**Kick-off: low-profile AGV towing cart with parts rack**

Integrators who equip crane and heavy-machine assembly halls want a driverless way to bring parts to the line. We will build them a low-profile AGV towing cart that drives under a parts rack and tows it, together with the matching three-tier rack.

The integrators run it in their own fleets. It follows their 50 mm magnetic floor tape, reads their floor tags and takes orders over Wi-Fi. It charges at their 24 V posts, whose two brushes touch the vehicle's left side 85 and 115 mm above the floor. Their people do the servicing, with hand tools.

What it has to do:

- Tow 1,000 kg of parts, about half of it on the lowest tier, at 0.75 m/s and up slopes of 1%, for 8 hours on a charge.
- Run on dry indoor concrete with joints and dips of up to 5 mm, and follow tape curves of 1.5 m radius.
- Pick up and leave a rack unaided, arriving up to 15 mm off the rack's centre line.
- Coupled, stay within 2.25 m long, 1.2 m wide and 1.25 m high, over everything that sticks out or swings. Vehicle and rack together weigh no more than 350 kg empty.
- Stop before it touches a person standing in its path. ISO 3691-4 applies.
- Let one person push a stopped vehicle away, even with a flat battery.
- Let people push racks by hand and hook them in a row.

We plan 120 sets a year. It is a middle-priced product: buyers compare us with others, but a stopped line costs them more than the vehicle does. We are a sheet-metal and machining shop. There is no money for press tools, and only for simple moulds. The assembly crew is small, so units should be built and tested on the bench.

**Design reasoning**

**What has to be pulled**

I start with the train. The load is 1,000 kg. I first estimated vehicle and rack at 265 kg, but their pieces add up to about 300, so I calculate with 1,300 kg. With 2% rolling resistance on a 1% slope it needs 1,300 × 9.81 × 0.03 = 380 N. Two 200 W brushless gearmotors, geared 20:1 and then 27:18 by chain, give each wheel 15 N m lasting and 24 N m peak. On 150 mm wheels that is 400 N lasting and 640 N peak. At 0.75 m/s the wheels turn at 95 rpm and the motors at 2,865, just under their rated 3,000.

Grip matters as much as torque. The racks stand on their own castors, so their load doesn't press on my drive wheels. Two springs do that: 11.9 N/mm × 31 mm × 2 = 740 N. With about 380 N of the drive unit's own weight, the treads grip with 1,120 × 0.6 = 670 N. In a 5 mm dip this falls to 600 N, still well over 380. Stiffer springs would lift the nose off its castors: the sprung body can hold down only about 930 N at the drive unit, which is reached on a rise of 8 mm, or of 3 to 4 mm while the rack pulls back with 380 N at pin height.

**Turning a long train**

Two fixed wheels amidships, steered by their speed difference, would be the simplest drive. Their yaw torque is at most 320 N × 0.29 m = 93 N m. A loaded rack has about 240 kg m² of yaw inertia, so going onto a 1.5 m curve within a second at full speed takes 120 N m for the rack alone. One driven wheel with a steering motor would work, but it needs just as many motors and drivers, one motor of twice the power, and a steering gear besides.

I put both wheels in a swivelling unit near the nose, 1,150 mm ahead of a fixed rear pair. Their speed difference turns only the unit, and its side grip then turns the train on that long lever. A 1.5 m curve needs 50° of the ±90° swivel. The price is that the rear cuts the corner, on a radius of 0.96 m.

A hollow kingpin in two 32008 taper roller bearings carries the unit, and an encoder reads its angle. Below it the carrier rocks about 3° each way, so both wheels stay on the floor. The kingpin's beam slides on two 20 mm rods in long ball bushings. Peak pull acts at the floor, 146 mm below the bushings' middle: 640 × 0.146 = 93 N m, or 47 N m for each bushing against 110 allowed.

For pushing a dead vehicle, electrically released brakes are no help with a flat battery. A worm gearmotor therefore lifts the whole unit 20 mm. It needs about 19 N m and is rated for 30. A key switch on the tail commands it, and without any power a socket key turns it through a plugged hole in the left wall.

**Catching a rack that is never quite in place**

The rack is 900 mm wide and 1,350 long. Its castors leave 600 mm between them even when they trail inward. The body is 540 wide, the bumper 560, and the charging contacts stand 285 from the middle, 15 short of a castor. Polyethylene pads under the rack keep 5 mm from the body on each side. The rear pair opens to 22 mm and gathers a vehicle that arrives off centre.

A rigid pin raised into a hole would often miss: a 30 mm pin in a 34 mm pocket has 2 mm each side, and the pads allow 5. So the pin rides on a spring. The vehicle raises it 50 mm and creeps on; a ramp on the rack presses it down, a V centres it, and it snaps up into the pocket. Lowered, it is flush with the deck at 290 mm, 15 below the catcher.

I size the pin for jerks of 2 kN, three times the peak pull. That force acts 38 mm above the guide sleeve and stresses the hollow 42CrMo4 pin to about 36 MPa there. Drawing it out under full pull takes some 310 N of friction (640 N and its sleeve reactions, at 0.15). The crank gives 12 N m / 25 mm = 480 N at mid-stroke, and its dead centres hold the pin without current.

**Stopping**

A safety scanner looks out through a slot in the nose, 75 mm above the floor. At full speed the train runs 0.11 m during the response and brakes in 0.55 m, so 0.66 m in a field 1.5 m long. Under a rack the field must shrink to pass between the castors, and that is allowed only below 0.05 m/s, which a separate speed monitor checks. The foam bumper with its switch strip is a backup for this slow speed.

Buttons, bumper and scanner each have their own input on a safety relay, which drops two contactors and the drivers' torque and brake outputs together.

**Making 120 a year**

Without press tools, the body is laser-cut and folded S235. The 3 mm side walls are channels that serve as skin and beam at once, joined by 4 mm bulkheads. Turned and milled pieces are mostly C45, with bronze for the rocker's bushes and for the tow pin's sleeve and plunger. Seats that must line up are machined together: the beam's three after welding, the carrier's dowel holes with its parts assembled. Only the foam bumper and the rubber treads need moulds, both simple.

The rack is welded steel tube with plywood decks. Its castors stand inboard of the legs. If the floor drops away under one wheel, the load rests mainly on the diagonal pair beside it: up to 5,500 N each, on a lever of up to 67 mm sideways and 100 mm lengthwise. In legs of 30 × 30 × 4 tube, whose middle would lie 5 mm further out, the sideways lever alone would cause about 155 MPa. The low rail on the foot plates helps lengthwise, but with the castors turned inward both together could bring such a leg near its yield strength. The legs are therefore 40 × 40 × 4 tube, which halves the stress (section modulus 5,800 mm³ against 2,800, with their round corners): about 75 MPa sideways, and 170 MPa with both full levers and no help from the low rail, against a yield strength of 235. They run up through the lower frame's corners, so its 70 mm rails take that moment.

**Power, cables and service**

The battery holds 24 V × 65 Ah = 1,560 Wh, against an estimated 170 W × 8 h = 1,360 Wh for a shift with pauses. It slides out through a side door. A diode keeps the bare charging contacts dead. Power cables run along the left wall and signals along the right. Three cables pass through the kingpin and lie in a loop on a tray, which shares out the swivel's twist; they end in one connector.

The frame is welded and coated first, then the nose goes on. Drive unit, lift, pin unit and electrics plate come complete from the bench and drop in from above, followed by battery, door and covers. Service goes the same way back. The control panel is also the nose's hatch.

**Check against the brief**

The model below still lacks stronger castors for the rack, a larger battery, the side scanners, the floor catch and a safe way to start against a raised joint; they hold up its release.

- Load, speed and slope: pull to be tested, as the 2% rolling resistance is an estimate: 400 N against 380, or against 1,350 × 9.81 × 0.03 = 397 if the changes use up the 350 kg allowed. That is a thin margin, and a wet floor would make the wheels slip. On an uneven floor the load is not met: two of the rack's castors may have to carry 560 kg each, against 500 rated; how far the frame twists and shares the load out, and whether the legs stand it, has to be tested. The rack needs castors rated for at least 560 kg that keep its tunnel clear; which ones do, with their plate, height and trail, has to be worked out.
- 8 hours: not met without pauses. Towing on the level takes 255 N × 0.75 m/s = 191 W, or 1,530 Wh before any losses. A larger, heavier battery is needed, its size to be tested, as the mean power is an estimate; whether its bay holds it must be checked.
- Joints and dips of 5 mm: grip in dips met by calculation. On a raised joint of 5 mm the nose castors lift by a millimetre or two under full pull, which has to be tested. At full speed a loaded rack rolls over it, as the lift takes 27 of the train's 366 J. From a standstill against it, this is not met: the rack's front castors need 5,450 × 0.43 = 2,300 N, against 640 of peak pull. More motor torque wouldn't help, as the treads grip with only 670 N. A run-up has to be worked out before release, with a guard for backing off, as the scanner looks only ahead.
- 1.5 m curves: met, with 50° of the ±90° swivel, but not at full speed: the outer wheel runs 1.645 / 1.5 times as fast, so the controls must slow the train to 0.71 m/s to keep the motors within 3,000 rpm.
- Arrival 15 mm off centre: met, 22. Coupling unaided is not met without a floor catch, and is to be tested with one: an empty rack rolls at under 25 N, so pads and ramp may push it ahead, and its castors' brakes can only be worked by a person. A sprung floor catch at each parking place must hold it, yet yield below 600 − 397 = 203 N, which is what the grip in a dip leaves; its force has to be tested. For leaving, the lowered pin clears the catcher by 15 mm, but the same catch must keep an empty rack from being dragged along.
- Length 1,857 mm over the isolator's handle and 2,015 with the drawbar swung down, width about 1,033 with castors swung out, height 1,095: met.
- Mass: about 300 kg by adding up the pieces, to be weighed. That leaves 50 kg for the heavier battery and the other changes.
- Stopping before a person: met by calculation at full speed on a straight. In a tight curve it is not met: the rack's inner side sweeps ground that the field doesn't cover, which has to be assessed. A scanner on each side must guard it from under the rack; its room inside the side wall, as the pads leave only 5 mm outside, and its view past the castors have to be worked out. At 0.1 m/s the train would need 25 mm, all that the foam yields after switching. The docking speed is therefore limited to 0.05 m/s, where 7.5 + 2.5 = 10 mm are enough, at twice the docking time; that has to be tested. The near sensors at the nose's corners only warn. Assessment to ISO 3691-4 is still to come.
- Tape, tags, Wi-Fi and charging posts: provided for, with contacts at 85 and 115 mm; to be tested in a fleet.
- Pushing a dead vehicle: provided for; the effort is to be tested.
- Racks by hand: a handle, and a folding drawbar that hooks to the next rack, meant for hand moves only. A loaded rack takes about 1,110 × 9.81 × 0.02 = 218 N to keep rolling on the level; how many people that needs has to be worked out.
- Servicing with hand tools: provided for, but the drive unit weighs 380 / 9.81 = 39 kg, so a hoist or a second person must be planned for lifting it out.
- Price: not costed.

design.py (build123d, millimetres) builds the pieces and their assembly, and ends with product, the parts list, where each made piece names the folder of its shop programs. Its other words: bodies: what moves as one, the first standing still; joins: how the copies of a body hold; joints: a tree, each at 0 in the pose drawn; stops: copies that meet at the end of a range; loops: pins that close a linkage; couples: gears, screws, belts and cables; followers: pushed along until they touch; rolls: how it runs on the floor; springs: their two ends; cables: drawn only; order: each copy with the way it comes from, and how far; show: about six seconds of the product at work; along: threaded on before the wire is fixed; pushed: stays until it is moved on; carries: the load of its use; yearly: how many are made in a year; spec: the ratings, loads, sizes and flows of such a product; drives: what moves each axis; tools: tool points with their payload; tolerances: datums, sizes and fits that matter, by piece. Part 1 of 5:

FILE: design.py
"""Tunnel-type towing AGV with its three-tier parts rack.

x is the vehicle's left, -y is ahead, z is up; y = 0 is the rack's front face.
"""
import math
from collections import namedtuple
from functools import cache

from build123d import *


# Standard parts
CLEAR = {3: 3.4, 4: 4.5, 5: 5.5, 6: 6.6, 8: 9, 12: 12.5, 16: 16.5}  # clearance holes
PITCH = {3: 0.5, 4: 0.7, 5: 0.8, 6: 1, 8: 1.25, 12: 1.75, 16: 2}
CAP_HEAD = {3: (5.5, 2.5), 4: (7, 3), 5: (8.5, 4), 6: (10, 5), 8: (13, 6)}  # head, key
HEXAGON = {4: (7, 3.2), 6: (10, 4.8), 8: (13, 6.8), 12: (18, 10.8), 16: (24, 14.8), 30: (36, 5)}  # across flats, nut's height
WASHER = {5: (5.3, 10, 1), 6: (6.4, 12, 1.6), 8: (8.4, 16, 1.6), 12: (13, 24, 2.5), 16: (17, 30, 3)}  # bore, outside, thickness
CLINCH = {4: (5.4, 7.9, 2), 5: (6.4, 8.7, 2), 6: (8.7, 11, 4)}  # self-clinching nuts: hole, outside, height
LOW_HEAD_KEY = {4: 2.5, 5: 3, 8: 5}  # countersunk and button heads
SUNK = 2.24  # ISO 10642 head over thread diameter
PIN_PRESS, AXLE_PRESS, BUSH_PRESS, LEAD_IN = 0.03, 0.05, 0.07, 0.5  # interferences, each pressed up to a collar or shoulder; chamfer of bores
RUN = 0.1  # play of pins and rods; a bush closes by half of it when pressed
BALL_SEAT, CUP_SEAT = 0.02, 0.04  # interference of outer rings: N7 and P7
BUTTON_HOLE, BUTTON_THREAD = 22.3, 22  # IEC 60947-5-1 panel devices

# Body
HALF, SKIRT, DECK, SEAM, TAIL = 270, 25, 287, 10, 1500
WALL, TOP_FLANGE, BOTTOM_FLANGE = 3, 60, 30
INSIDE, OPENING = HALF - WALL, HALF - TOP_FLANGE
BULKHEAD, BULKHEAD_Y = 4, (SEAM, 506, 646, 1020)
LANE_X, LANE_Z, LANE_HOLE = 228, 250, 42  # cable lanes along both walls
COVER, COVER_HALF, COVER_SCREW_X = 3, 230, 220
COVERS = {"front": (12, 647.5, 3), "battery": (648.5, 1021.5, 2), "rear": (1022.5, 1498, 3)}  # from, to, screws a side
DOOR_Y, DOOR_Z, DOOR_GAP, LOCK_Y, LOCK_Z, LOCK_D = (660, 1005), (48, 255), 1, 686, 176, 19
KEEPER, DOOR_STOP = (12, 16, 60), (110, 30)
CHARGE_Y, CHARGE_Z, CHARGE_BLOCK, CONTACT = 1130, 100, (170, 76, 12), (120, 20, 8)
CHARGE_SCREWS = [(x, y) for x in (-74, 74) for y in (-26, 26)]
CONTACT_ROWS, CONTACT_SCREW, CONTACT_SUNK, CHARGE_SUNK = (-15, 15), 45, 5, 6
CONTACT_HOLES, TERMINALS = ([(way * CONTACT_SCREW, y) for y in CONTACT_ROWS] for way in (-1, 1))
TERMINAL_SLEEVE, TERMINAL_FLANGE, CABLE_LUG, TERMINAL_WASHER = 12, (18, 3), (1.5, 13, 14), (6.4, 14, 1.5)  # the lug's thickness, and its barrel's offset and length
TERMINAL_L = CHARGE_BLOCK[2] - CONTACT_SUNK + 0.1 + TERMINAL_FLANGE[1]
TAIL_Z, TAIL_X, VENT_X = 240, {"stop": -170, "reset": -110, "release": -55, "pendant": 0, "aerial": 60, "isolator": 130}, 225
HAND_HOLE, HAND_SHAFT = 22, (8, 12)  # the lift and pin motors' hexagons for a socket key, behind two plugs in the left wall
CLIP_Y, CLIP_D = (180, 350, 835), 36

# Nose
APEX, FRONT_R, CORNER_R, SHELL = -275, 620, 50, 2
CORNER_FLAT = 6  # a flat between the rolled front and each corner
BROW_Y, TILT, WELD_GAP = -38, 10.5, 0.2
FRONT_ANGLE = math.asin((HALF - CORNER_R) / math.hypot(FRONT_R - CORNER_R, CORNER_FLAT)) - math.atan2(CORNER_FLAT, FRONT_R - CORNER_R)
CORNER_Y = APEX + FRONT_R - (FRONT_R - CORNER_R) * math.cos(FRONT_ANGLE) + CORNER_FLAT * math.sin(FRONT_ANGLE)
SLIT_Z, SLIT, SLIT_ENDS = 200, 16, (15, 17)  # the near sensors' open slits; their ends: degrees round the corner and from the apex
SCAN_Z, SCAN_SLOT, SCAN_ENDS = 75, 22, 16  # the scanner's open slot over the bumper; its ends, in degrees from the apex
PAN_Y = -178
NOSE_LUG, NOSE_SCREW_Z = (18, 8, 40), (78, 190)
NOSE_SCREW_X = HALF - SHELL - NOSE_LUG[0] / 2
PANEL, PANEL_MARGIN, CONTROL_ROW, CONTROL_PITCH = 3, 6, -112, 60
PANEL_APEX = (APEX - BROW_Y) / math.cos(math.radians(TILT))
DISPLAY_Y, DISPLAY = -35, (130, 20)
PANEL_SCREWS, HATCH_RIM = [(-255, -30), (255, -30), (-150, -207), (150, -207)], 28  # the panel is the nose's service hatch; its screws' heads are painted with it
DISPLAY_STUDS = [(-78, DISPLAY_Y), (78, DISPLAY_Y)]
BUMPER_Z, BUMPER_SIDE, BUMPER_APEX, BUMPER_R, BUMPER_END = (24, 58), 280, -330, 700, 200
EDGE_STRIP = (524, 6, 16)  # the switch strip lies on the steel rail, behind the foam
RAIL, RAIL_Z, RAIL_SCREW_Y, STRIP_Z, STRIP_HOLE = 5, (30, 50), (70, 170), 40, 9
SHELF, SHELF_Z, GUSSET_X, SHELF_HOLE_Y = 12, 100, 60, -146
SHELF_TOP = SHELF_Z + SHELF
SCANNER, SCANNER_Y, SCAN_PLANE, SCANNER_PLUG, STAND_FOOT = (80, 95), -230, 65, 20, 62  # it hangs upside down; its beam and plug are so far from its base
SCANNER_Z, SCANNER_BAY = SCAN_Z + SCAN_PLANE, SCANNER[0] / 2 + WALL
NEAR, NEAR_AHEAD, NEAR_TURN, NEAR_FOOT = (60, 40, 50), 15, 30, 42  # from the corner's centre, and turned outward
NEAR_Z, SENSOR_SCREW = SLIT_Z - NEAR[2] / 2, 18
BOX_X, BOX_Y, BOX_SCREW = 125, -92, 48
SPEAKER, SPEAKER_Y = (80, 60, 55), -90  # it hangs under the shelf and sounds through the open underside

# Idle wheels
Castor = namedtuple("Castor", "wheel width height trail plate holes bolt race")
NOSE_CASTOR = Castor(75, 30, SHELF_Z, 28, (90, 70, 4), (35, 25), 6, 54)
REAR_CASTOR = Castor(127, 51, 160, 0, (100, 115, 5), (39, 45), 8, 0)
RACK_CASTOR = Castor(125, 40, 160, 45, (84, 104, 5), (30, 40), 8, 70)
BRAKE_RIVETS, RIVET_D = [(-15, 115), (10, 85)], 6
NOSE_CASTORS = [(-150, -105, 90), (150, -105, 90)]  # x, y, the way it trails
REAR_Y, REAR_X, WHEEL_PLATE = 1410, 170, 8

# Drive unit, about the swivel's axis
SWIVEL_Y, WHEEL_D, WHEEL_W, TRACK, TREAD = 260, 150, 50, 290, 12
AXLE_Z = WHEEL_D / 2
CHAIN_PITCH, ROLLER_D, LINKS, SMALL_TEETH, LARGE_TEETH = 9.525, 6.35, 40, 18, 27  # ISO 606 chain 06B-1
MOTOR_Y, CHAIN_X, TOOTH_W = 82.2, 105, 5
CARRIER_X, CARRIER_SIDE, CARRIER_Z = 79, 8, (26, 135)
CARRIER_OUT = CARRIER_X + CARRIER_SIDE
END_Y, END, END_H, END_SCREW_Z, DOWEL_Z, DOWEL = 132, 16, 90, (55, 95), (38, 112), (6, 16)
GEARHEAD, GEARHEAD_PCD, GEARHEAD_PILOT, MOTOR_BODY, MOTOR_TAIL, MOTOR_SHAFT, TENSION = 90, 104, 40, 86, 64, 18, 3
HUB_X, HUB_PILOT, SPROCKET_PCD, BEARING_AT = 103, 52, 61, (6, 39)
WHEEL_BEARING, KINGPIN_BEARING = (20, 47, 14), (40, 68, 19)  # 6204-2RS, 32008
AXLE_SEAT_D, AXLE_HEAD, AXLE_WASHER = 22, (36, 8), (17, 28, 2.5)
AXLE_NUT_X = HUB_X + BEARING_AT[1] + WHEEL_BEARING[2]
GUARD, GUARD_X, GUARD_SCREW_Y, CHAIN_W = 1.5, 115, (-62, -112), 13.5
TAPE_SENSOR, TAPE_Z, TAPE_X, TAPE_SCREW_Z, TAPE_Y = (165, 30, 25), 30, 60, 76, -167
ROCKER_Z, ROCKER_D, ROCKER_BUSH, ROCKER_SCREW, ROCKER_FLANGE, ROCK = 100, 16, 22, 15, 5, 3.2
YOKE, YOKE_Y, YOKE_Z, YOKE_W = 8, 150, 140, 80
YOKE_TOP = YOKE_Z + YOKE
KINGPIN_PCD, KINGPIN_BORE, BEARING_Z = 62, 25, (163, 188)
HOUSING_D, HOUSING_Z, HOUSING_PCD, CAP_PCD, CAP_H, ENCODER_H = 84, (162, 210), 100, 76, 11, 12
STOP_R, STOP_D, STOP_L, BUFFER_BORE, BUFFER_D, SWING = 72, 12, 13, 10, 20, 90
ENCODER_PILOT, ROTOR_D, ROTOR_GAP, LINER = (50, 2), 45, 0.5, 2
TRAY_X, TRAY_Y, TRAY, TRAY_RIM, TRAY_SCREWS = (-202, -62), 140, 2, 25, [(-70, -30), (-70, 30)]
CONNECTOR_AT, CONNECTOR, CONNECTOR_SCREW = (-146, 85), (70, 30, 30), 42
BUFFER_ANGLE = SWING + 2 * math.degrees(math.asin((STOP_D + BUFFER_D) / 4 / STOP_R))

# Suspension and lift
BEAM, BEAM_Z, ROD_Y, ROD_D, ROD_PLAY, ROD_STUD, COLLAR_D, COLLAR_FLATS = 12, 165, 218, 20, 0.03, 12, 28, 24
BEAM_TOP = BEAM_Z + BEAM
BUSH_D, BUSH_L, BUSH_PILOT, BUSH_FLANGE, BUSH_SCREW = 40, 118, 40, (70, 42, 14), (24, 12)  # linear ball bushing, triple length
ROD_LEDGE, ROD_LEDGE_Y, ROD_Z, ROD_HOLE, ROD_SEAT = (40, 15), 226, 69, 14, (32, 1)
LEDGE, LEDGE_X, LEDGE_TOP, LEDGE_Y, FOOT_X, FOOT_SCREW = (80, 50, 15), 85, 150, 221, 70, 11
FLOAT, BUMP = 10, 22
# The springs press with 740 N; the body's weight keeps the nose castors down against that and the peak pull on the pin
SPRING_D, SPRING_WIRE, SPRING_COILS, SPRING_FREE, SEAT_Z, SEAT_FLOOR = 51, 5, 5.5, 116, 262, 8
LIFT_Z, LIFT_THROW, FOLLOWER_D, STIRRUP_X, LIFT_X = 232, 15, 19, 64, 100
LIFT_CRANK, LIFT_SHAFT_D, FOLLOWER_SHANK, WORM = 22, 18, 10, 20
CRANK_HUB, CRANK_LOBE, BRACKET, FLANGE_PCD, FLANGE_PILOT = 20, 12, 8, 50, 32
KEYS = {14: (5, 9.3), 18: (6, 11.8)}  # DIN 6885, by shaft: width, and from the axis to the keyway's floor
SWITCH, SWITCH_GAP, SWITCH_SCREW, SWITCH_SUNK = (36, 20, 20), 1.5, 10, 5
LEAD_AT, LEAD_HOLE = (-70, 200), 12

# Tow pin
PIN_Y, PIN_D, PIN_L, PIN_TOP, STROKE, LINK, PIVOT_D, PIVOT_UP, LINK_T, LINK_W = 578, 30, 138, 340, 50, 65, 8, 12, 8, 16
PIN_PLAY = 0.15  # off the ground pin: the pressed sleeve and the chrome take half of it
PIN_BORE, PIN_YIELD, PIVOT_SLOT, PLUNGER_Z, PLUNGER_SLOT = (20, 110), 36, 8.6, (-8, 24), (8.5, 10)
PIN_SPRING_D, PIN_SPRING_WIRE, PIN_SPRING_COILS, PIN_SPRING_FREE = 18, 1.4, 16, 112  # 20 N on the raised pin, 40 N under the catcher
PIN_CRANK, PIN_SHAFT_D = 32, 14
PIVOT_Z = PIN_TOP - PIN_L + PIVOT_UP
PIN_CRANK_Z = PIVOT_Z - LINK - STROKE / 2
SLEEVE_D, SLEEVE_L, SLEEVE_Z, PIN_PCD, PIN_HOUSING_D, PIN_PILOT = 36, 60, 222, 62, 48, 42
PIN_BRACKET_Z, PIN_BRACKET_X, PIN_SCREW_X, PIN_SCREW_Y = 224, 42, 22, 58
PIN_SENSOR, PIN_SENSOR_Z, PIN_SENSOR_TURN, PIN_SENSOR_NUT = (8, 30), 194, 45, (13, 4)  # it looks at the pin's wall between two slots, below the raised pin's end
HOLDER, HOLDER_R, HOLDER_W, HOLDER_SCREW_Y = 2, 32, 20, (-10, -24)
RACK_SENSOR_X, RACK_SENSOR = -66, (30, 74)
CROSS_BAR = (20, 12)
READER, READER_Z, READER_SCREW = (80, 80, 25), 53, 50

# Battery and electrics
BATTERY, BATTERY_Y, FLOOR_Z, FLOOR = (400, 260, 170), 835, 50, 3
STRAP_X, STRAP_W, STRAP_SCREW_Y, BATTERY_PLAY = 150, 30, 152, 2
BATTERY_PAD, SQUEEZE, BATTERY_PLUG = (6, 90, 22), 2, (70, 135)
STOP_X, PAD_Z = BATTERY[0] / 2 + BATTERY_PAD[0] - SQUEEZE, 19
PLATE, PLATE_Z, PLATE_SCREW_X, PLATE_SCREW_Y = 2, 178, 180, (1034, 1487)
PLATE_TOP = PLATE_Z + PLATE
DRIVERS, DRIVER_SCREW = [(145, 1130), (50, 1130)], 58
DIN_AT, DIN_L, DIN_SCREW, OVER_RAIL = (10, 1290), 360, 172, PLATE_TOP + 90
DIODE_AT, RESISTOR_AT = (130, 1420), (15, 1420)
RADIO_AT, BOARD_AT, BOARD, BOARD_HOLE, STANDOFF = (-130, 1400), (-120, 1140), (100, 160, 1.6), (45, 75), 10
BOARD_Z = PLATE_Z + STANDOFF
SOCKETS = {"nose": (-41, -48), "tape": (-41, -16), "steering": (-41, 8), "reader": (-41, 32), "radio": (-41, 56),
           "can": (41, -52), "safety": (41, -20), "pendant": (41, 14), "supply": (41, 54)}

# Rack
RACK_L, TUBE, TUBE_WALL, TUBE_R, FRAME_H, RIM, BOARD_T = 1350, 30, 2, 3, 70, 3, 9
SHELF_W, LOW_Z, SHELF_PITCH = (900, 660, 440), 352, 335
LEVELS = [LOW_Z + k * SHELF_PITCH for k in range(3)]
LOW_BEARERS, UPPER_BEARERS = (100, 300, PIN_Y - 60, PIN_Y + 60, 850, 1050, 1250), (150, 500, 850, 1200)
LOW_BOARD_W, DECK_LEDGE, STRIP = 640, (50, 3), (60, 25)
FOOT, CASTOR_X = (84, 150, 10), 408  # castors that trail inward leave a tunnel of 600
LEG, LEG_WALL, LEG_R = 40, 4, 6  # the legs bear the moment of the offset castors
FOOT_TOP = RACK_CASTOR.height + FOOT[2]
RACK_CASTORS = [(-CASTOR_X, FOOT[1] / 2, -34), (CASTOR_X, FOOT[1] / 2, 90), (-CASTOR_X, RACK_L - FOOT[1] / 2, -138), (CASTOR_X, RACK_L - FOOT[1] / 2, 90)]
LUG, LUG_HOLE_Y, LUG_Z, DRAWBAR_L, DRAWBAR_EYE, EYE_D = (70, 75, 6), 55, (352, 392), 300, 20, 14
HITCH_Z = (LUG_Z[0] + LUG[2] + LUG_Z[1]) / 2
HANDLE_D, HANDLE_WALL, HANDLE_R, HANDLE_LEG, HANDLE_RISE, HANDLE_X, HANDLE_Z = 22, 2, 35, 34, 75, 305, 720
CARD_PLATE, CARD_Z = (175, 255, 3), 785
GUIDE_L, GUIDE_Y, GUIDE_PLAY, GUIDE_Z, GUIDE_PAD, GUIDE_T, GUIDE_SCREW, GUIDE_SUNK = 320, (155, 684, 1195), 5, 268, (20, 40), 3, 148, 15
GUIDE_LEAD, ENTRY_LEAD, ENTRY_TOE = (180, 9), (85, 17), (100, 90)  # length and depth of the pads' ramps; length and height of the rear pads' toe
CATCHER, CATCHER_Z, POCKET, CATCHER_T, CATCHER_SCREW = (160, 150), 305, (34, 38), (12, 10, 25), (55, 60)
POCKET_W, CATCHER_MOUTH, CATCHER_RAMP = 136, 80, (105, 150, 15)  # the ramp's knee, length and angle

X, Y, Z = Vector(1, 0, 0), Vector(0, 1, 0), Vector(0, 0, 1)
UP, DOWN = (Align.CENTER, Align.CENTER, Align.MIN), (Align.CENTER, Align.CENTER, Align.MAX)
SLOPE = Pos(0, BROW_Y, DECK) * Rot(TILT, 0, 0)


# ---------------------------------------------------------------- sketches and patterns

def grid(x, y):
    return [(a * x, b * y) for a in (-1, 1) for b in (-1, 1)]


def ring(pcd, count, start=45):
    return [polar(pcd / 2, start + 360 * k / count) for k in range(count)]


def polar(r, degrees):
    return r * math.cos(math.radians(degrees)), r * math.sin(math.radians(degrees))


def shifted(points, x, y):
    return [(x + a, y + b) for a, b in points]


def at(point, way):
    """A place whose z axis points along way."""
    return Plane(point, z_dir=way).location


def circles(plane, d, points):
    with BuildSketch(plane) as sketch:
        with Locations(*points):
            Circle(d / 2)
    return sketch.sketch


def window(plane, u, v, r=0):
    """A rectangle from u[0] to u[1] and from v[0] to v[1]."""
    with BuildSketch(plane) as sketch:
        with Locations((sum(u) / 2, sum(v) / 2)):
            Rectangle(abs(u[1] - u[0]), abs(v[1] - v[0]))
        if r:
            fillet(sketch.vertices(), r)
    return sketch.sketch


def outline(plane, points, r=0):
    """A polygon with rounded corners; a point's third figure is its own radius."""
    with BuildSketch(plane) as sketch:
        Polygon(*[p[:2] for p in points], align=None)
        for p in points:
            if radius := p[2] if len(p) > 2 else r:
                fillet(sketch.vertices().sort_by_distance(p[:2])[0], radius)
    return sketch.sketch


def folded(plane, path, t, r):
    """The section of sheet t thick that lies to the left of path, bent at an inside radius r."""
    points = [Vector(p) for p in path]
    lefts = [Z.cross(b - a).normalized() for a, b in zip(points, points[1:])]
    near, far = [], []
    for p, a, b in zip(points, lefts[:1] + lefts, lefts + lefts[-1:]):
        q, turn = p + (a + b) * (t / (1 + a.dot(b))), a.cross(b).Z
        radii = (0, 0) if abs(turn) < 1e-9 else (r + t, r) if turn > 0 else (r, r + t)
        near.append((p.X, p.Y, radii[0]))
        far.append((q.X, q.Y, radii[1]))
    return outline(plane, near + far[::-1])


def turned(outside, inside=(), edge=0.5):
    """Half the section of a turned piece from steps (diameter, from, to), its outer edges chamfered."""
    bore = inside or [(0, outside[0][1], outside[-1][2])]
    corners = [Vector(d / 2, z) for d, *ends in outside for z in ends] + [Vector(d / 2, z) for d, *ends in bore for z in ends][::-1]
    points = []
    for a, b, c in zip(corners[-1:] + corners, corners, corners[1:] + corners[:1]):
        if b.X and (b - a).cross(c - b).Z > 0 and min((b - a).length, (c - b).length) > 2.2 * edge:
            points += [b + (a - b).normalized() * edge, b + (c - b).normalized() * edge]
        else:
            points.append(b)
    return outline(Plane.XZ, [(p.X, p.Y) for p in points])


def groove(root, z0, z1):
    return window(Plane.XZ, (root / 2, root / 2 + 10), (z0, z1))


def nose_plan(out, rear, apex=APEX):
    """The nose's outline, grown by out, back to y = rear."""
    along = Vector(math.cos(FRONT_ANGLE), math.sin(FRONT_ANGLE))
    a = Vector(0, apex + FRONT_R) + Vector(along.Y, -along.X) * (FRONT_R + out)
    b, c = a + along * CORNER_FLAT, Vector(HALF + out, CORNER_Y + apex - APEX)
    with BuildSketch() as sketch:
        with BuildLine():
            Line(a, b)
            TangentArc(b, c, tangent=along)
            Line(c, (c.X, rear))
            mirror(about=Plane.YZ)
            ThreePointArc((-a.X, a.Y), (0, apex - out), a)
            Line((-c.X, rear), (c.X, rear))
        make_face()
    return sketch.sketch


def corner_wedge(corner, front):
    """The left corner of the nose, from that angle round the corner to that angle from the apex."""
    centre = Vector(HALF - CORNER_R, CORNER_Y)
    start = centre + Vector(polar(2 * CORNER_R, -corner))
    ends = [Vector(0, APEX + FRONT_R) + Vector(polar(FRONT_R + r, front - 90)) for r in (40, -20)]
    return outline(Plane.XY, [(p.X, p.Y) for p in (centre, ends[1], ends[0], Vector(start.X, ends[0].Y), start)])


def bumper_plan():
    y = BUMPER_APEX + BUMPER_R - math.sqrt(BUMPER_R ** 2 - BUMPER_SIDE ** 2)
    with BuildSketch() as sketch:
        with BuildLine():
            ThreePointArc((-BUMPER_SIDE, y), (0, BUMPER_APEX), (BUMPER_SIDE, y))
            Polyline((BUMPER_SIDE, y), (BUMPER_SIDE, BUMPER_END), (-BUMPER_SIDE, BUMPER_END), (-BUMPER_SIDE, y))
        make_face()
        fillet(sketch.vertices().group_by(Axis.Y)[0], 14)
    return sketch.sketch


def strip_plan(play=0, longer=0):
    """The switch strip on the bumper's rail, from corner to corner."""
    with BuildSketch() as sketch:
        add(nose_plan(RAIL + EDGE_STRIP[1] + play, 0))
        add(nose_plan(RAIL - play, SEAM), mode=Mode.SUBTRACT)
        Rectangle(EDGE_STRIP[0] + longer, -2 * BUMPER_APEX, mode=Mode.INTERSECT)
    return sketch.sketch


def pitch_radius(teeth):
    return CHAIN_PITCH / 2 / math.sin(math.pi / teeth)


def sprocket_outline(teeth, phase=0):
    """Roller seats joined by flanks that are struck from the next roller."""
    seat, high = ROLLER_D / 2 + 0.15, 3.2
    flank = CHAIN_PITCH - seat
    reach = math.sqrt(flank ** 2 - high ** 2)
    rollers = [Vector(p) for p in ring(2 * pitch_radius(teeth), teeth, phase)]
    with BuildSketch() as sketch:
        with BuildLine():
            for a, b, c in zip(rollers, rollers[1:] + rollers, rollers[2:] + rollers):
                u, out = (b - a).normalized(), (a + b).normalized()
                tips = b - u * reach + out * high, a + u * reach + out * high
                TangentArc(a + u * seat, tips[0], tangent=out)
                Line(*tips)
                TangentArc(b - u * seat, tips[1], tangent=out)
                ThreePointArc(b - u * seat, b - b.normalized() * seat, b + (c - b).normalized() * seat)
        make_face()
    return sketch.sketch


CHAIN_LEAN = math.degrees(math.asin((pitch_radius(LARGE_TEETH) - pitch_radius(SMALL_TEETH)) / MOTOR_Y))
LARGE_WRAP, SMALL_WRAP = LARGE_TEETH * (180 + 2 * CHAIN_LEAN) / 360, SMALL_TEETH * (180 - 2 * CHAIN_LEAN) / 360
CHAIN_RUN = (LINKS - LARGE_WRAP - SMALL_WRAP) / 2  # links in each straight run
LARGE_PHASE, SMALL_PHASE = -90 - CHAIN_LEAN, 90 + CHAIN_LEAN - (LARGE_WRAP + CHAIN_RUN) * 360 / SMALL_TEETH


def chain_point(link):
    """Where the chain's pitch line is after so many links, about the wheel's axle."""
    large = lambda s: Vector(polar(pitch_radius(LARGE_TEETH), LARGE_PHASE + s * 360 / LARGE_TEETH))
    small = lambda s: Vector(-MOTOR_Y, 0) + Vector(polar(pitch_radius(SMALL_TEETH), SMALL_PHASE + s * 360 / SMALL_TEETH))
    on, off = LARGE_WRAP + CHAIN_RUN, LINKS - CHAIN_RUN
    if link <= LARGE_WRAP:
        return large(link)
    if link < on:
        return large(LARGE_WRAP) + (small(on) - large(LARGE_WRAP)) * ((link - LARGE_WRAP) / CHAIN_RUN)
    return small(link) if link <= off else small(off) + (large(0) - small(off)) * ((link - off) / CHAIN_RUN)


def two_circles(big, small, apart):
    """Two circles on the x axis, the small one at -apart, with their common tangents."""
    lean = 90 + math.degrees(math.asin((big - small) / apart))
    a, b = polar(big, lean), shifted([polar(small, lean)], -apart, 0)[0]
    with BuildSketch() as sketch:
        with BuildLine():
            ThreePointArc((a[0], -a[1]), (big, 0), a)
            Line(a, b)
            ThreePointArc(b, (-apart - small, 0), (b[0], -b[1]))
            Line((b[0], -b[1]), (a[0], -a[1]))
        make_face()
    return sketch.sketch


def switch_places(throw):
    """The end switches above and below a crank's axis."""
    return [way * (throw + CRANK_LOBE + SWITCH_GAP + SWITCH[1] / 2) for way in (1, -1)]


def switch_screws(heights):
    return [(y, z) for z in heights for y in (-SWITCH_SCREW, SWITCH_SCREW)]


def cover_screws(name):
    y0, y1, count = COVERS[name]
    return [(x, y0 + 30 + k * (y1 - y0 - 60) / (count - 1)) for x in (-COVER_SCREW_X, COVER_SCREW_X) for k in range(count)]


COVER_SCREWS = [p for name in COVERS for p in cover_screws(name)]
NOSE_SCREWS = [(x, z) for x in (-NOSE_SCREW_X, NOSE_SCREW_X) for z in NOSE_SCREW_Z]
NOSE_CASTOR_SCREWS = [p for x, y, _ in NOSE_CASTORS for p in shifted(grid(*NOSE_CASTOR.holes), x, y)]
REAR_CASTOR_SCREWS = [p for x in (-REAR_X, REAR_X) for p in shifted(grid(*REAR_CASTOR.holes), x, 0)]
NEAR_PLACES = [Pos(way * (HALF - CORNER_R), CORNER_Y) * Rot(0, 0, way * NEAR_TURN) * Pos(0, -NEAR_AHEAD) for way in (-1, 1)]
SENSOR_SCREWS = [(-SENSOR_SCREW, 0), (SENSOR_SCREW, 0)]
STAND_SCREWS = [(-STAND_FOOT, SCANNER_Y), (STAND_FOOT, SCANNER_Y)] + [tuple((place * Pos(x, NEAR_FOOT)).position)[:2] for place in NEAR_PLACES for x, _ in SENSOR_SCREWS]
BOX_SCREWS, SPEAKER_SCREWS = ([(x + dx, y) for dx in (-BOX_SCREW, BOX_SCREW)] for x, y in ((-BOX_X, BOX_Y), (0, SPEAKER_Y)))
MOTOR_SCREWS = shifted(ring(GEARHEAD_PCD, 4), -MOTOR_Y, AXLE_Z)
END_SCREWS = [(way * (END_Y + END / 2), z) for way in (-1, 1) for z in END_SCREW_Z]
END_DOWELS = [(way * (END_Y + END / 2), z) for way in (-1, 1) for z in DOWEL_Z]
CONNECTOR_SCREWS = shifted([(-CONNECTOR_SCREW, 0), (CONNECTOR_SCREW, 0)], *CONNECTOR_AT)
LIFT_SWITCHES = [LIFT_Z + z for z in switch_places(LIFT_THROW)]
PIN_SWITCHES = [PIN_CRANK_Z + z for z in switch_places(STROKE / 2)]
HOLDER_SCREWS = [(y, PIN_SENSOR_Z) for y in HOLDER_SCREW_Y]
HAND_HOLES = [(SWIVEL_Y, LIFT_Z - WORM), (PIN_Y, PIN_CRANK_Z)]
BUFFERS = [polar(STOP_R, way * BUFFER_ANGLE) for way in (1, -1)]
LIFT_FEET = [(FOOT_X, y + dy) for y in (-LEDGE_Y, LEDGE_Y) for dy in (-FOOT_SCREW, FOOT_SCREW)]
STRAP_SCREWS = grid(STRAP_X, STRAP_SCREW_Y)
PLATE_SCREWS = [(x, y) for x in (-PLATE_SCREW_X, PLATE_SCREW_X) for y in PLATE_SCREW_Y]
UNIT_SCREWS = [(x, y + dy) for x, y in DRIVERS for dy in (-DRIVER_SCREW, DRIVER_SCREW)] + [(x + dx, y) for x, y in (RADIO_AT, DIODE_AT, RESISTOR_AT) for dx in (-BOX_SCREW, BOX_SCREW)]
DIN_SCREWS = shifted([(-DIN_SCREW, 0), (DIN_SCREW, 0)], *DIN_AT)
STANDOFFS = shifted(grid(*BOARD_HOLE), *BOARD_AT)


# ---------------------------------------------------------------- frame

def side_wall(way):
    """A channel: the upper flange is the deck's black margin."""
    with BuildPart() as wall:
        path = [(HALF - BOTTOM_FLANGE, SKIRT), (HALF, SKIRT), (HALF, DECK), (OPENING, DECK)]
        extrude(folded(Plane.XZ.offset(-SEAM), path, WALL, WALL), TAIL - WALL - SEAM, dir=Y)
        web = Plane.YZ.offset(INSIDE)
        extrude(circles(Plane.XY.offset(DECK), CLINCH[4][0], [p for p in COVER_SCREWS if p[0] > 0]), -WALL, mode=Mode.SUBTRACT)
        extrude(circles(web, CLEAR[5], [(y, STRIP_Z) for y in RAIL_SCREW_Y]), WALL, mode=Mode.SUBTRACT)
        if way > 0:
            extrude(window(web, (CHARGE_Y - 58, CHARGE_Y + 58), (CHARGE_Z - 28, CHARGE_Z + 28), 8), WALL, mode=Mode.SUBTRACT)
            extrude(circles(web, CLINCH[5][0], shifted(CHARGE_SCREWS, CHARGE_Y, CHARGE_Z)), WALL, mode=Mode.SUBTRACT)
            extrude(circles(web, HAND_HOLE, HAND_HOLES), WALL, mode=Mode.SUBTRACT)
        else:
            extrude(window(web, DOOR_Y, DOOR_Z, 6), WALL, mode=Mode.SUBTRACT)
            mirror(about=Plane.YZ, mode=Mode.REPLACE)
    return wall.part


def make_left_wall():
    return side_wall(1)


def make_right_wall():
    return side_wall(-1)


def make_tail_plate():
    with BuildPart() as plate:
        extrude(window(Plane.XZ, (-HALF, HALF), (SKIRT, DECK), 2 * WALL), -WALL)
        extrude(circles(Plane.XZ, BUTTON_HOLE, [(x, TAIL_Z) for x in TAIL_X.values()]), -WALL, mode=Mode.SUBTRACT)
        with BuildSketch(Plane.XZ):  # vents
            with Locations((-VENT_X, TAIL_Z), (VENT_X, TAIL_Z)):
                with GridLocations(12, 0, 5, 1):
                    SlotOverall(56, 5, rotation=90)
        extrude(amount=-WALL, mode=Mode.SUBTRACT)
    return plate.part


@cache
def make_bulkhead():
    """Its middle rises between the walls' flanges and carries the covers."""
    low, high, relief = SKIRT + WALL, DECK - WALL, 6
    half = [(INSIDE - relief, low), (INSIDE, low + relief), (INSIDE, high - relief), (INSIDE - relief, high), (OPENING - 1, high), (OPENING - 1, DECK)]
    with BuildPart() as plate:
        extrude(outline(Plane.XZ, half + [(-x, z) for x, z in half[::-1]]), -BULKHEAD)
        extrude(circles(Plane.XZ, LANE_HOLE, [(-LANE_X, LANE_Z), (LANE_X, LANE_Z)]), -BULKHEAD, mode=Mode.SUBTRACT)
        extrude(circles(Plane.XZ, CLEAR[6], NOSE_SCREWS), -BULKHEAD, mode=Mode.SUBTRACT)
        for way in (-1, 1):
            extrude(window(Plane.XZ, (way * 80, way * 225), (73, 97), 10), -BULKHEAD, mode=Mode.SUBTRACT)
            extrude(window(Plane.XZ, (way * 15, way * 180), (236, 268), 12), -BULKHEAD, mode=Mode.SUBTRACT)
    return plate.part


@cache
def make_rod_ledge():
    """Both rods' seats are faced in one set-up after welding; a rod can be shifted 1 each way in its hole, to line up with the beam."""
    with BuildPart() as bar:
        Box(2 * INSIDE, *ROD_LEDGE, align=DOWN)
        with Locations((0, ROD_LEDGE_Y - ROD_Y)):
            CounterBoreHole(ROD_HOLE / 2, ROD_SEAT[0] / 2, ROD_SEAT[1])
    return bar.part


@cache
def make_lift_ledge():
    with BuildPart() as bar:
        Box(*LEDGE, align=DOWN)
        with Locations(*[(FOOT_X - LEDGE_X, y) for y in (-FOOT_SCREW, FOOT_SCREW)]):
            Hole(3)
    return bar.part


@cache
def make_cross_bar():
    with BuildPart() as bar:
        Box(2 * INSIDE, *CROSS_BAR, align=DOWN)
        with Locations(*[(way * x, 0) for way in (-1, 1) for x in (PIN_SCREW_X, PLATE_SCREW_X)]):
            Hole(3)
    return bar.part


def make_nose_shelf():
    with BuildPart() as plate:
        extrude(nose_plan(-8, SEAM), SHELF)
        extrude(window(Plane.XY, (-SCANNER_BAY, SCANNER_BAY), (BUMPER_APEX, SCANNER_Y + SCANNER_BAY + PLUG), 8), SHELF, mode=Mode.SUBTRACT)
        for d, points in ((6, NOSE_CASTOR_SCREWS), (5, STAND_SCREWS), (4, BOX_SCREWS + SPEAKER_SCREWS), (LANE_HOLE, [(0, SHELF_HOLE_Y)])):
            with Locations(*points):
                Hole(d / 2)
    return plate.part


@cache
def make_shelf_gusset():
    with BuildPart() as plate:
        extrude(outline(Plane.YZ, [(-150, 0), (0, 0), (0, 84), (-10, 84), (-150, 6)]), BULKHEAD / 2, both=True)
    return plate.part


def make_battery_floor():
    with BuildPart() as plate:
        Box(2 * INSIDE, BULKHEAD_Y[3] - BULKHEAD_Y[2] - BULKHEAD, FLOOR, align=DOWN)
        with Locations(*STRAP_SCREWS):
            Hole(CLINCH[6][0] / 2)
        with GridLocations(130, 120, 3, 2):
            Hole(40)
    return plate.part


def make_wheel_plate():
    with BuildPart() as plate:
        Box(2 * INSIDE, 120, WHEEL_PLATE, align=UP)
        extrude(window(Plane.XY, (-95, 95), (-30, 30), 20), WHEEL_PLATE, mode=Mode.SUBTRACT)
        with Locations(*REAR_CASTOR_SCREWS):
            Hole(4)
    return plate.part


def make_reader_plate():
    with BuildPart() as plate:
        Box(130, BULKHEAD_Y[2] - BULKHEAD_Y[1] - BULKHEAD, BULKHEAD, align=UP)
        with Locations((-READER_SCREW, 0), (READER_SCREW, 0)):
            Hole(2)
    return plate.part


def deck_cover(name):
    y0, y1, _ = COVERS[name]
    with BuildPart() as cover:
        extrude(window(Plane.XY, (-COVER_HALF, COVER_HALF), (y0, y1), 3), -COVER)
        with Locations(*cover_screws(name)):
            CounterSinkHole(CLEAR[4] / 2, SUNK * 2, counter_sink_angle=90)
        if y0 < PIN_Y < y1:
            with Locations((0, PIN_Y)):
                Hole(PIN_HOUSING_D / 2 + 2)
            with Locations((RACK_SENSOR_X, PIN_Y)):
                Hole(RACK_SENSOR[0] / 2 + 2)
    return cover.part


def make_front_cover():
    return deck_cover("front")


def make_battery_cover():
    return deck_cover("battery")


def make_rear_cover():
    return deck_cover("rear")


def make_battery_door():
    """Lifts off: its tongue goes behind the wall, and a cam lock holds it at the keepers."""
    with BuildPart() as door:
        extrude(window(Plane.YZ, (DOOR_Y[0] + DOOR_GAP, DOOR_Y[1] - DOOR_GAP), (DOOR_Z[0] + DOOR_GAP, DOOR_Z[1] - DOOR_GAP), 5), WALL)
        extrude(circles(Plane.YZ, LOCK_D + 0.3, [(LOCK_Y, LOCK_Z)]), WALL, mode=Mode.SUBTRACT)
    return door.part


def make_door_tongue():
    with BuildPart() as tongue:
        extrude(window(Plane.YZ, (-30, 9), (-22, 22), 3), WALL)
    return tongue.part


def make_door_stop():
    """Welded to the door; it presses the battery against the stop at the far end."""
    y = DOOR_STOP[0] / 2
    with BuildPart() as channel:
        extrude(folded(Plane.XY, [(-INSIDE, -y), (-STOP_X, -y), (-STOP_X, y), (-INSIDE, y)], WALL, WALL), DOOR_STOP[1] / 2, both=True)
    return channel.part


@cache
def make_door_keeper():
    with BuildPart() as bar:
        Box(*KEEPER, align=(Align.MIN, Align.CENTER, Align.CENTER))
    return bar.part


def make_lock_cam():
    with BuildPart() as cam:
        extrude(window(Plane.YZ, (-33, 10), (-10, 10), 4), WALL)
        extrude(window(Plane.YZ, (-4.1, 4.1), (-4.1, 4.1)), WALL, mode=Mode.SUBTRACT)  # on the lock's 8 mm square
    return cam.part


def make_charging_block():
    with BuildPart() as block:
        Box(*CHARGE_BLOCK, align=DOWN)
        fillet(block.edges().filter_by(Axis.Z), 8)
        with BuildSketch():
            with Locations(*[(0, y) for y in CONTACT_ROWS]):
                RectangleRounded(CONTACT[0] + 0.6, CONTACT[1] + 0.6, 5.3)
        extrude(amount=-CONTACT_SUNK, mode=Mode.SUBTRACT)
        with Locations(*CONTACT_HOLES):
            Hole(CLEAR[6] / 2)
        with Locations(*TERMINALS):
            Hole(TERMINAL_SLEEVE / 2 + RUN)
        with Locations(*CHARGE_SCREWS):
            CounterBoreHole(CLEAR[5] / 2, 5.5, CHARGE_SUNK)
    return block.part


@cache
def make_charging_contact():
    with BuildPart() as bar:
        Box(*CONTACT, align=UP)
        fillet(bar.edges().filter_by(Axis.Z), 5)
        with Locations((-CONTACT_SCREW, 0), (CONTACT_SCREW, 0)):
            Hole(3)
    return bar.part


@cache
def make_terminal_sleeve():
    """Carries the current and the screw's force from the cable's lug to the contact, past the plastic block."""
    neck = TERMINAL_L - TERMINAL_FLANGE[1]
    with BuildPart() as sleeve:
        revolve(turned([(TERMINAL_SLEEVE, 0, neck), (TERMINAL_FLANGE[0], neck, TERMINAL_L)], edge=0.3), Axis.Z)
        Hole(CLEAR[6] / 2)
    return sleeve.part


@cache
def make_battery_strap():
    """A hoop that the battery slides through, in and out by the door."""
    y, foot, top = BATTERY[1] / 2 + BATTERY_PLAY, STRAP_SCREW_Y + 12, BATTERY[2] + BATTERY_PLAY
    with BuildPart() as strap:
        extrude(folded(Plane.YZ, [(-foot, 0), (-y, 0), (-y, top), (y, top), (y, 0), (foot, 0)], WALL, WALL), STRAP_W / 2, both=True)
        extrude(circles(Plane.XY, CLEAR[6], [(0, -STRAP_SCREW_Y), (0, STRAP_SCREW_Y)]), WALL, mode=Mode.SUBTRACT)
    return strap.part


@cache
def make_battery_pad():
    with BuildPart() as pad:
        Box(*BATTERY_PAD, align=(Align.MAX, Align.CENTER, Align.CENTER))
    return pad.part


def make_battery_stop():
    with BuildPart() as angle:
        extrude(folded(Plane.XZ, [(STOP_X, 32), (STOP_X, 0), (STOP_X + 28, 0)], WALL, WALL), 65, both=True)
    return angle.part


def make_electrics_plate():
    with BuildPart() as plate:
        extrude(window(Plane.XY, (-OPENING + 5, OPENING - 5), (PLATE_SCREW_Y[0] - 8, PLATE_SCREW_Y[1] + 8), 5), PLATE)
        for d, points in ((CLEAR[6], PLATE_SCREWS), (CLINCH[4][0], UNIT_SCREWS + DIN_SCREWS), (4.2, STANDOFFS)):
            with Locations(*points):
                Hole(d / 2)
    return plate.part


def make_control_board():
    with BuildPart() as board:
        Box(*BOARD, align=UP)
        with Locations(*grid(*BOARD_HOLE)):
            Hole(1.6)
    return board.part


# ---------------------------------------------------------------- nose

def brow(z, y=APEX - 10):
    """The nose's top line at height z, from the front to the seam."""
    return [(y, z - (BROW_Y - y) * math.tan(math.radians(TILT))), (BROW_Y, z), (SEAM, z)]


def make_nose_shell():
    """Through the slot the scanner sees 83 degrees to each side, and all that stands before the bumper."""
    centre = (0, APEX + FRONT_R)
    fan = [centre, *shifted([polar(2 * FRONT_R, way * SCAN_ENDS - 90) for way in (-1, 1)], *centre)]
    with BuildPart() as shell:
        extrude(Pos(0, 0, SKIRT) * nose_plan(0, SEAM), DECK - SKIRT)
        extrude(nose_plan(-SHELL, SEAM + 1), DECK, mode=Mode.SUBTRACT)
        under = brow(DECK - SHELL - WELD_GAP)
        extrude(outline(Plane.YZ, under + [(SEAM, DECK + 1), (under[0][0], DECK + 1)]), HALF, both=True, mode=Mode.SUBTRACT)
        slit = extrude(Pos(0, 0, SLIT_Z) * corner_wedge(*SLIT_ENDS), SLIT / 2, both=True, mode=Mode.SUBTRACT)
        mirror(slit, Plane.YZ, mode=Mode.SUBTRACT)
        extrude(outline(Plane.XY.offset(SCAN_Z), fan), SCAN_SLOT / 2, both=True, mode=Mode.SUBTRACT)
        extrude(circles(Plane.XZ.offset(-APEX), STRIP_HOLE, [(0, STRIP_Z)]), -10, mode=Mode.SUBTRACT)
    return shell.part


def make_nose_top():
    """Open under the panel, so that a hand reaches the scanner, the near sensors and the junction box."""
    with BuildSketch() as hatch:
        add(nose_plan(-HATCH_RIM, DISPLAY_Y + 18, PANEL_APEX))
        fillet(hatch.vertices().group_by(Axis.Y)[-1], 10)
    with BuildPart() as top:
        extrude(folded(Plane.YZ, brow(DECK)[::-1], SHELL, 4), HALF, both=True)
        extrude(nose_plan(0, SEAM), DECK + 1, mode=Mode.INTERSECT)
        extrude(SLOPE * hatch.sketch, 2 * SHELL, both=True, mode=Mode.SUBTRACT)
        extrude(circles(Plane(SLOPE), CLINCH[4][0], PANEL_SCREWS), -SHELL, mode=Mode.SUBTRACT)
    return top.part


def make_nose_pan():
    """Welded in behind the bumper's rail: it braces the shell under the slot, and keeps the wheels' dust and the floor's glare off the scanner."""
    with BuildPart() as pan:
        extrude(folded(Plane.YZ, [(APEX, SKIRT), (PAN_Y, SKIRT), (PAN_Y, SHELF_Z - 2)], SHELL, SHELL), HALF, both=True)
        extrude(nose_plan(-SHELL - WELD_GAP, SEAM), DECK, mode=Mode.INTERSECT)
        extrude(circles(Plane.XZ.offset(-PAN_Y), STRIP_HOLE, [(0, STRIP_Z)]), SHELL, mode=Mode.SUBTRACT)
    return pan.part


@cache
def make_nose_lug():
    with BuildPart() as lug:
        Box(*NOSE_LUG)
        extrude(circles(Plane.XZ, 6, [(0, 0)]), NOSE_LUG[1], both=True, mode=Mode.SUBTRACT)
    return lug.part


def make_control_panel():
    with BuildPart() as panel:
        extrude(nose_plan(-PANEL_MARGIN, -4, PANEL_APEX), PANEL)
        with Locations((0, CONTROL_ROW)):
            with GridLocations(CONTROL_PITCH, 0, 5, 1):
                Hole(BUTTON_HOLE / 2)
        with BuildSketch():
            with Locations((0, DISPLAY_Y)):
                RectangleRounded(DISPLAY[0] + 0.6, DISPLAY[1] + 0.6, 4)
        extrude(amount=PANEL, mode=Mode.SUBTRACT)
        with Locations(*DISPLAY_STUDS):
            Hole(2)
        with Locations(*from_above(PANEL_SCREWS, PANEL)):
            CounterSinkHole(CLEAR[4] / 2, SUNK * 2, counter_sink_angle=90)
    return panel.part


def make_bumper_rail():
    with BuildPart() as rail:
        extrude(Pos(0, 0, RAIL_Z[0]) * nose_plan(RAIL, BUMPER_END - 5), RAIL_Z[1] - RAIL_Z[0])
        extrude(nose_plan(0, BUMPER_END), DECK, mode=Mode.SUBTRACT)
        extrude(circles(Plane.YZ, 5, [(y, STRIP_Z) for y in RAIL_SCREW_Y]), BUMPER_SIDE, both=True, mode=Mode.SUBTRACT)
        extrude(circles(Plane.XZ, STRIP_HOLE, [(0, STRIP_Z)]), -BUMPER_APEX, mode=Mode.SUBTRACT)
    return rail.part


def make_bumper():
    """Polyurethane foam with an integral skin. It presses the switch strip against the rail, and its 44 or more yield a further 25 while the vehicle stops."""
    low, high = BUMPER_Z
    with BuildPart() as bumper:
        extrude(Pos(0, 0, low) * bumper_plan(), high - low)
        fillet([e for e in bumper.edges().group_by(Axis.Z)[-1] if e.center().Y < BUMPER_END - 1], 12)
        extrude(nose_plan(0.5, BUMPER_END + 1), high, mode=Mode.SUBTRACT)
        for recess in (nose_plan(RAIL + 0.1, BUMPER_END + 1), strip_plan(0.1, 4)):
            extrude(recess, RAIL_Z[1] + 0.2, mode=Mode.SUBTRACT)
    return bumper.part


def make_scanner_stand():
    """Bridges the bay in the shelf; the scanner hangs under it."""
    rise, foot = SCANNER_Z - SHELF_TOP, STAND_FOOT + 10
    with BuildPart() as stand:
        extrude(folded(Plane.XZ, [(-foot, 0), (-SCANNER_BAY, 0), (-SCANNER_BAY, rise), (SCANNER_BAY, rise), (SCANNER_BAY, 0), (foot, 0)], WALL, WALL), 30, both=True)
        for d, x in ((CLEAR[4], SENSOR_SCREW), (CLEAR[5], STAND_FOOT)):
            with Locations((-x, 0), (x, 0)):
                Hole(d / 2)
    return stand.part


@cache
def make_near_sensor_stand():
    rise, half = NEAR_Z - SHELF_TOP - WALL, NEAR[1] / 2
    with BuildPart() as stand:
        extrude(folded(Plane.YZ, [(-half + 5, rise), (half + 2, rise), (half + 2, 0), (NEAR_FOOT + 10, 0)], WALL, WALL), SENSOR_SCREW + 9, both=True)
        for d, y in ((CLEAR[4], 0), (CLEAR[5], NEAR_FOOT)):
            with Locations(*shifted(SENSOR_SCREWS, 0, y)):
                Hole(d / 2)
    return stand.part


# ---------------------------------------------------------------- drive unit

@cache
def make_carrier_side():
    """One motor's flange is bolted to it in slots, where a spanner reaches behind the wheel; the other's tail passes through."""
    y = END_Y + END + 3.5
    with BuildPart() as plate:
        with BuildSketch():
            add(window(Plane.XY, (-y, y), CARRIER_Z, 6))
            with Locations((-MOTOR_Y, AXLE_Z)):
                SlotCenterToCenter(2 * TENSION, GEARHEAD_PILOT + 1, mode=Mode.SUBTRACT)
            with Locations((MOTOR_Y, AXLE_Z)):
                SlotCenterToCenter(2 * TENSION, MOTOR_TAIL + 4, mode=Mode.SUBTRACT)
            with Locations(*MOTOR_SCREWS):
                SlotCenterToCenter(2 * TENSION, CLEAR[8], mode=Mode.SUBTRACT)
        extrude(amount=CARRIER_SIDE)
        with Locations(*END_SCREWS):
            Hole(CLEAR[8] / 2)
        with Locations(*END_DOWELS):
            Hole(DOWEL[0] / 2)
        with Locations(at((0, AXLE_Z, 0), -Z)):
            CounterSinkHole(AXLE_SEAT_D / 2, AXLE_SEAT_D / 2 + LEAD_IN, counter_sink_angle=90)
        top, points = Plane.XZ.offset(-CARRIER_Z[1]), [(x, CARRIER_SIDE / 2) for x in GUARD_SCREW_Y]
        extrude(circles(top, 4, points), 9, mode=Mode.SUBTRACT)
        extrude(circles(top, 4 - PITCH[4], points), 11, mode=Mode.SUBTRACT)
    return plate.part

@cache
def make_carrier_end():
    """Dowelled to the sides, which keeps the two rocker bushes in line."""
    with BuildPart() as bar:
        Box(2 * CARRIER_X, END_H, END, align=UP)
        with Locations((0, ROCKER_Z - AXLE_Z, END)):
            CounterSinkHole(ROCKER_BUSH / 2, ROCKER_BUSH / 2 + LEAD_IN, counter_sink_angle=90)
        with Locations((-TAPE_X, TAPE_SCREW_Z - AXLE_Z), (TAPE_X, TAPE_SCREW_Z - AXLE_Z)):
            Hole(2.5)
        for way in (-1, 1):
            edge, points = Plane.YZ.offset(way * CARRIER_X), [(z - AXLE_Z, END / 2) for z in END_SCREW_Z]
            extrude(circles(edge, 8, points), -way * 16, mode=Mode.SUBTRACT)
            extrude(circles(edge, 8 - PITCH[8], points), -way * 19, mode=Mode.SUBTRACT)
            with Locations(*[at((way * (CARRIER_OUT - DOWEL[1] - 1), z - AXLE_Z, END / 2), X * way) for z in DOWEL_Z]):
                Cylinder(DOWEL[0] / 2, DOWEL[1], align=UP, mode=Mode.SUBTRACT)
                Cone(0, DOWEL[0] / 2, 0.3 * DOWEL[0], align=DOWN, mode=Mode.SUBTRACT)
    return bar.part


@cache
def make_stub_axle():
    """Pressed into the carrier's side from within; its nut clamps the bearings through the spacers."""
    (head, thick), seat, shoulder = AXLE_HEAD, CARRIER_SIDE - 0.5, AXLE_NUT_X - 1 - CARRIER_X
    with BuildPart() as axle:
        revolve(turned([(head, -thick, 0), (AXLE_SEAT_D + AXLE_PRESS, 0, seat), (WHEEL_BEARING[0], seat, shoulder), (16, shoulder, shoulder + 25)], edge=0.8), Axis.Z)
        revolve(groove(13, shoulder, shoulder + 3), Axis.Z, mode=Mode.SUBTRACT)
    return axle.part


def axle_spacer(length):
    with BuildPart() as spacer:
        revolve(turned([(27, 0, length)], [(WHEEL_BEARING[0] + 0.25, 0, length)], 0.3), Axis.Z)
    return spacer.part


@cache
def make_wheel_spacer():
    return axle_spacer(HUB_X + BEARING_AT[0] - CARRIER_OUT)


@cache
def make_bearing_spacer():
    return axle_spacer(BEARING_AT[1] - BEARING_AT[0] - WHEEL_BEARING[2])


HUB_FACE, HUB_RIM = CHAIN_X + TOOTH_W / 2 - HUB_X, (TRACK - WHEEL_W) / 2 - HUB_X
HUB_END = HUB_RIM + WHEEL_W


@cache
def make_wheel_hub():
    _, d, w = WHEEL_BEARING
    first, second = BEARING_AT
    with BuildPart() as hub:
        revolve(turned([(HUB_PILOT - 0.05, 0, HUB_FACE), (70, HUB_FACE, HUB_RIM), (WHEEL_D - 2 * TREAD, HUB_RIM, HUB_END)],
                       [(d - BALL_SEAT, 0, first + w), (d - 6, first + w, second), (d - BALL_SEAT, second, second + w), (110, second + w, HUB_END)]), Axis.Z)
        face, points = Plane.XY.offset(HUB_FACE), ring(SPROCKET_PCD, 6, 0)
        extrude(circles(face, 4, points), 9, mode=Mode.SUBTRACT)
        extrude(circles(face, 4 - PITCH[4], points), 11, mode=Mode.SUBTRACT)
    return hub.part


@cache
def make_wheel_tread():
    r = WHEEL_D / 2
    with BuildPart() as tread:
        revolve(outline(Plane.XZ, [(r - TREAD, HUB_RIM + 0.5), (r, HUB_RIM + 0.5, 4), (r, HUB_END - 0.5, 4), (r - TREAD, HUB_END - 0.5)]), Axis.Z)
    return tread.part


@cache
def make_wheel_sprocket():
    with BuildPart() as sprocket:
        extrude(sprocket_outline(LARGE_TEETH, LARGE_PHASE), TOOTH_W, dir=Z)
        Hole(HUB_PILOT / 2)
        with Locations(*ring(SPROCKET_PCD, 6, 0)):
            Hole(CLEAR[4] / 2)
    return sprocket.part


@cache
def make_chain_guard():
    with BuildPart() as guard:
        extrude(folded(Plane.XZ.offset(48), [(CARRIER_X - 2, 0), (GUARD_X, 0), (GUARD_X, -95)], GUARD, GUARD), 78)
        extrude(circles(Plane.XY, CLEAR[4], [(CARRIER_X + CARRIER_SIDE / 2, y) for y in GUARD_SCREW_Y]), GUARD, mode=Mode.SUBTRACT)
    return guard.part


@cache
def make_tape_sensor_bracket():
    """Aluminium, so that it doesn't bend the tape's field."""
    y, z = -END_Y - END, TAPE_Z + TAPE_SENSOR[2]
    with BuildPart() as bracket:
        extrude(folded(Plane.YZ, [(TAPE_Y - 11, z), (y, z), (y, TAPE_SCREW_Z + 10)], WALL, WALL), 12, both=True)
        extrude(circles(Plane.XY.offset(z), CLEAR[4], [(0, TAPE_Y)]), WALL, mode=Mode.SUBTRACT)
        extrude(circles(Plane.XZ.offset(-y), CLEAR[5], [(0, TAPE_SCREW_Z)]), WALL, mode=Mode.SUBTRACT)
    return bracket.part


@cache
def make_rocker_bush():
    with BuildPart() as bush:
        revolve(turned([(ROCKER_BUSH + BUSH_PRESS, 1 - END, 0), (30, 0, 1.5)], [(ROCKER_D, 1 - END, 1.5)], 0.4), Axis.Z)
    return bush.part


@cache
def make_rocker_pin():
    with BuildPart() as pin:
        revolve(turned([(ROCKER_D - RUN, END_Y + 1 - YOKE_Y - YOKE, 0), (44, 0, ROCKER_FLANGE)], edge=0.8), Axis.Z)
        with Locations((-ROCKER_SCREW, 0), (ROCKER_SCREW, 0)):
            Hole(CLEAR[5] / 2)
    return pin.part


def make_yoke():
    """Its ears stop the rocking carrier, and one carries the swivel's stop pin."""
    with BuildPart() as yoke:
        extrude(folded(Plane.YZ, [(-YOKE_Y, ROCKER_Z - 26), (-YOKE_Y, YOKE_Z), (YOKE_Y, YOKE_Z), (YOKE_Y, ROCKER_Z - 26)], YOKE, 10), YOKE_W / 2, both=True)
        extrude(window(Plane.XY.offset(YOKE_Z), (-CARRIER_OUT - 4, CARRIER_OUT + 4), (-35, 35), 8), YOKE)
        for d, points in ((KINGPIN_BEARING[0] + 0.3, [(0, 0)]), (CLEAR[8], ring(KINGPIN_PCD, 4))):
            extrude(circles(Plane.XY.offset(YOKE_Z), d, points), YOKE, mode=Mode.SUBTRACT)
        extrude(circles(Plane.XZ, 5, [(-ROCKER_SCREW, ROCKER_Z), (ROCKER_SCREW, ROCKER_Z)]), YOKE_Y + YOKE, both=True, mode=Mode.SUBTRACT)
        for d, mouth, way in ((STOP_D, (STOP_R, 0, YOKE_TOP), Z), *[(ROCKER_D, way * (YOKE_Y + YOKE) + Z * ROCKER_Z, way) for way in (Y, -Y)]):
            with Locations(at(mouth, way)):
                CounterSinkHole(d / 2, d / 2 + LEAD_IN, YOKE + 1, 90)
    return yoke.part


def make_stop_pin():
    with BuildPart() as pin:
        revolve(turned([(STOP_D + PIN_PRESS, 0, YOKE), (15, YOKE, YOKE + 2), (STOP_D, YOKE + 2, YOKE + STOP_L)]), Axis.Z)
    return pin.part
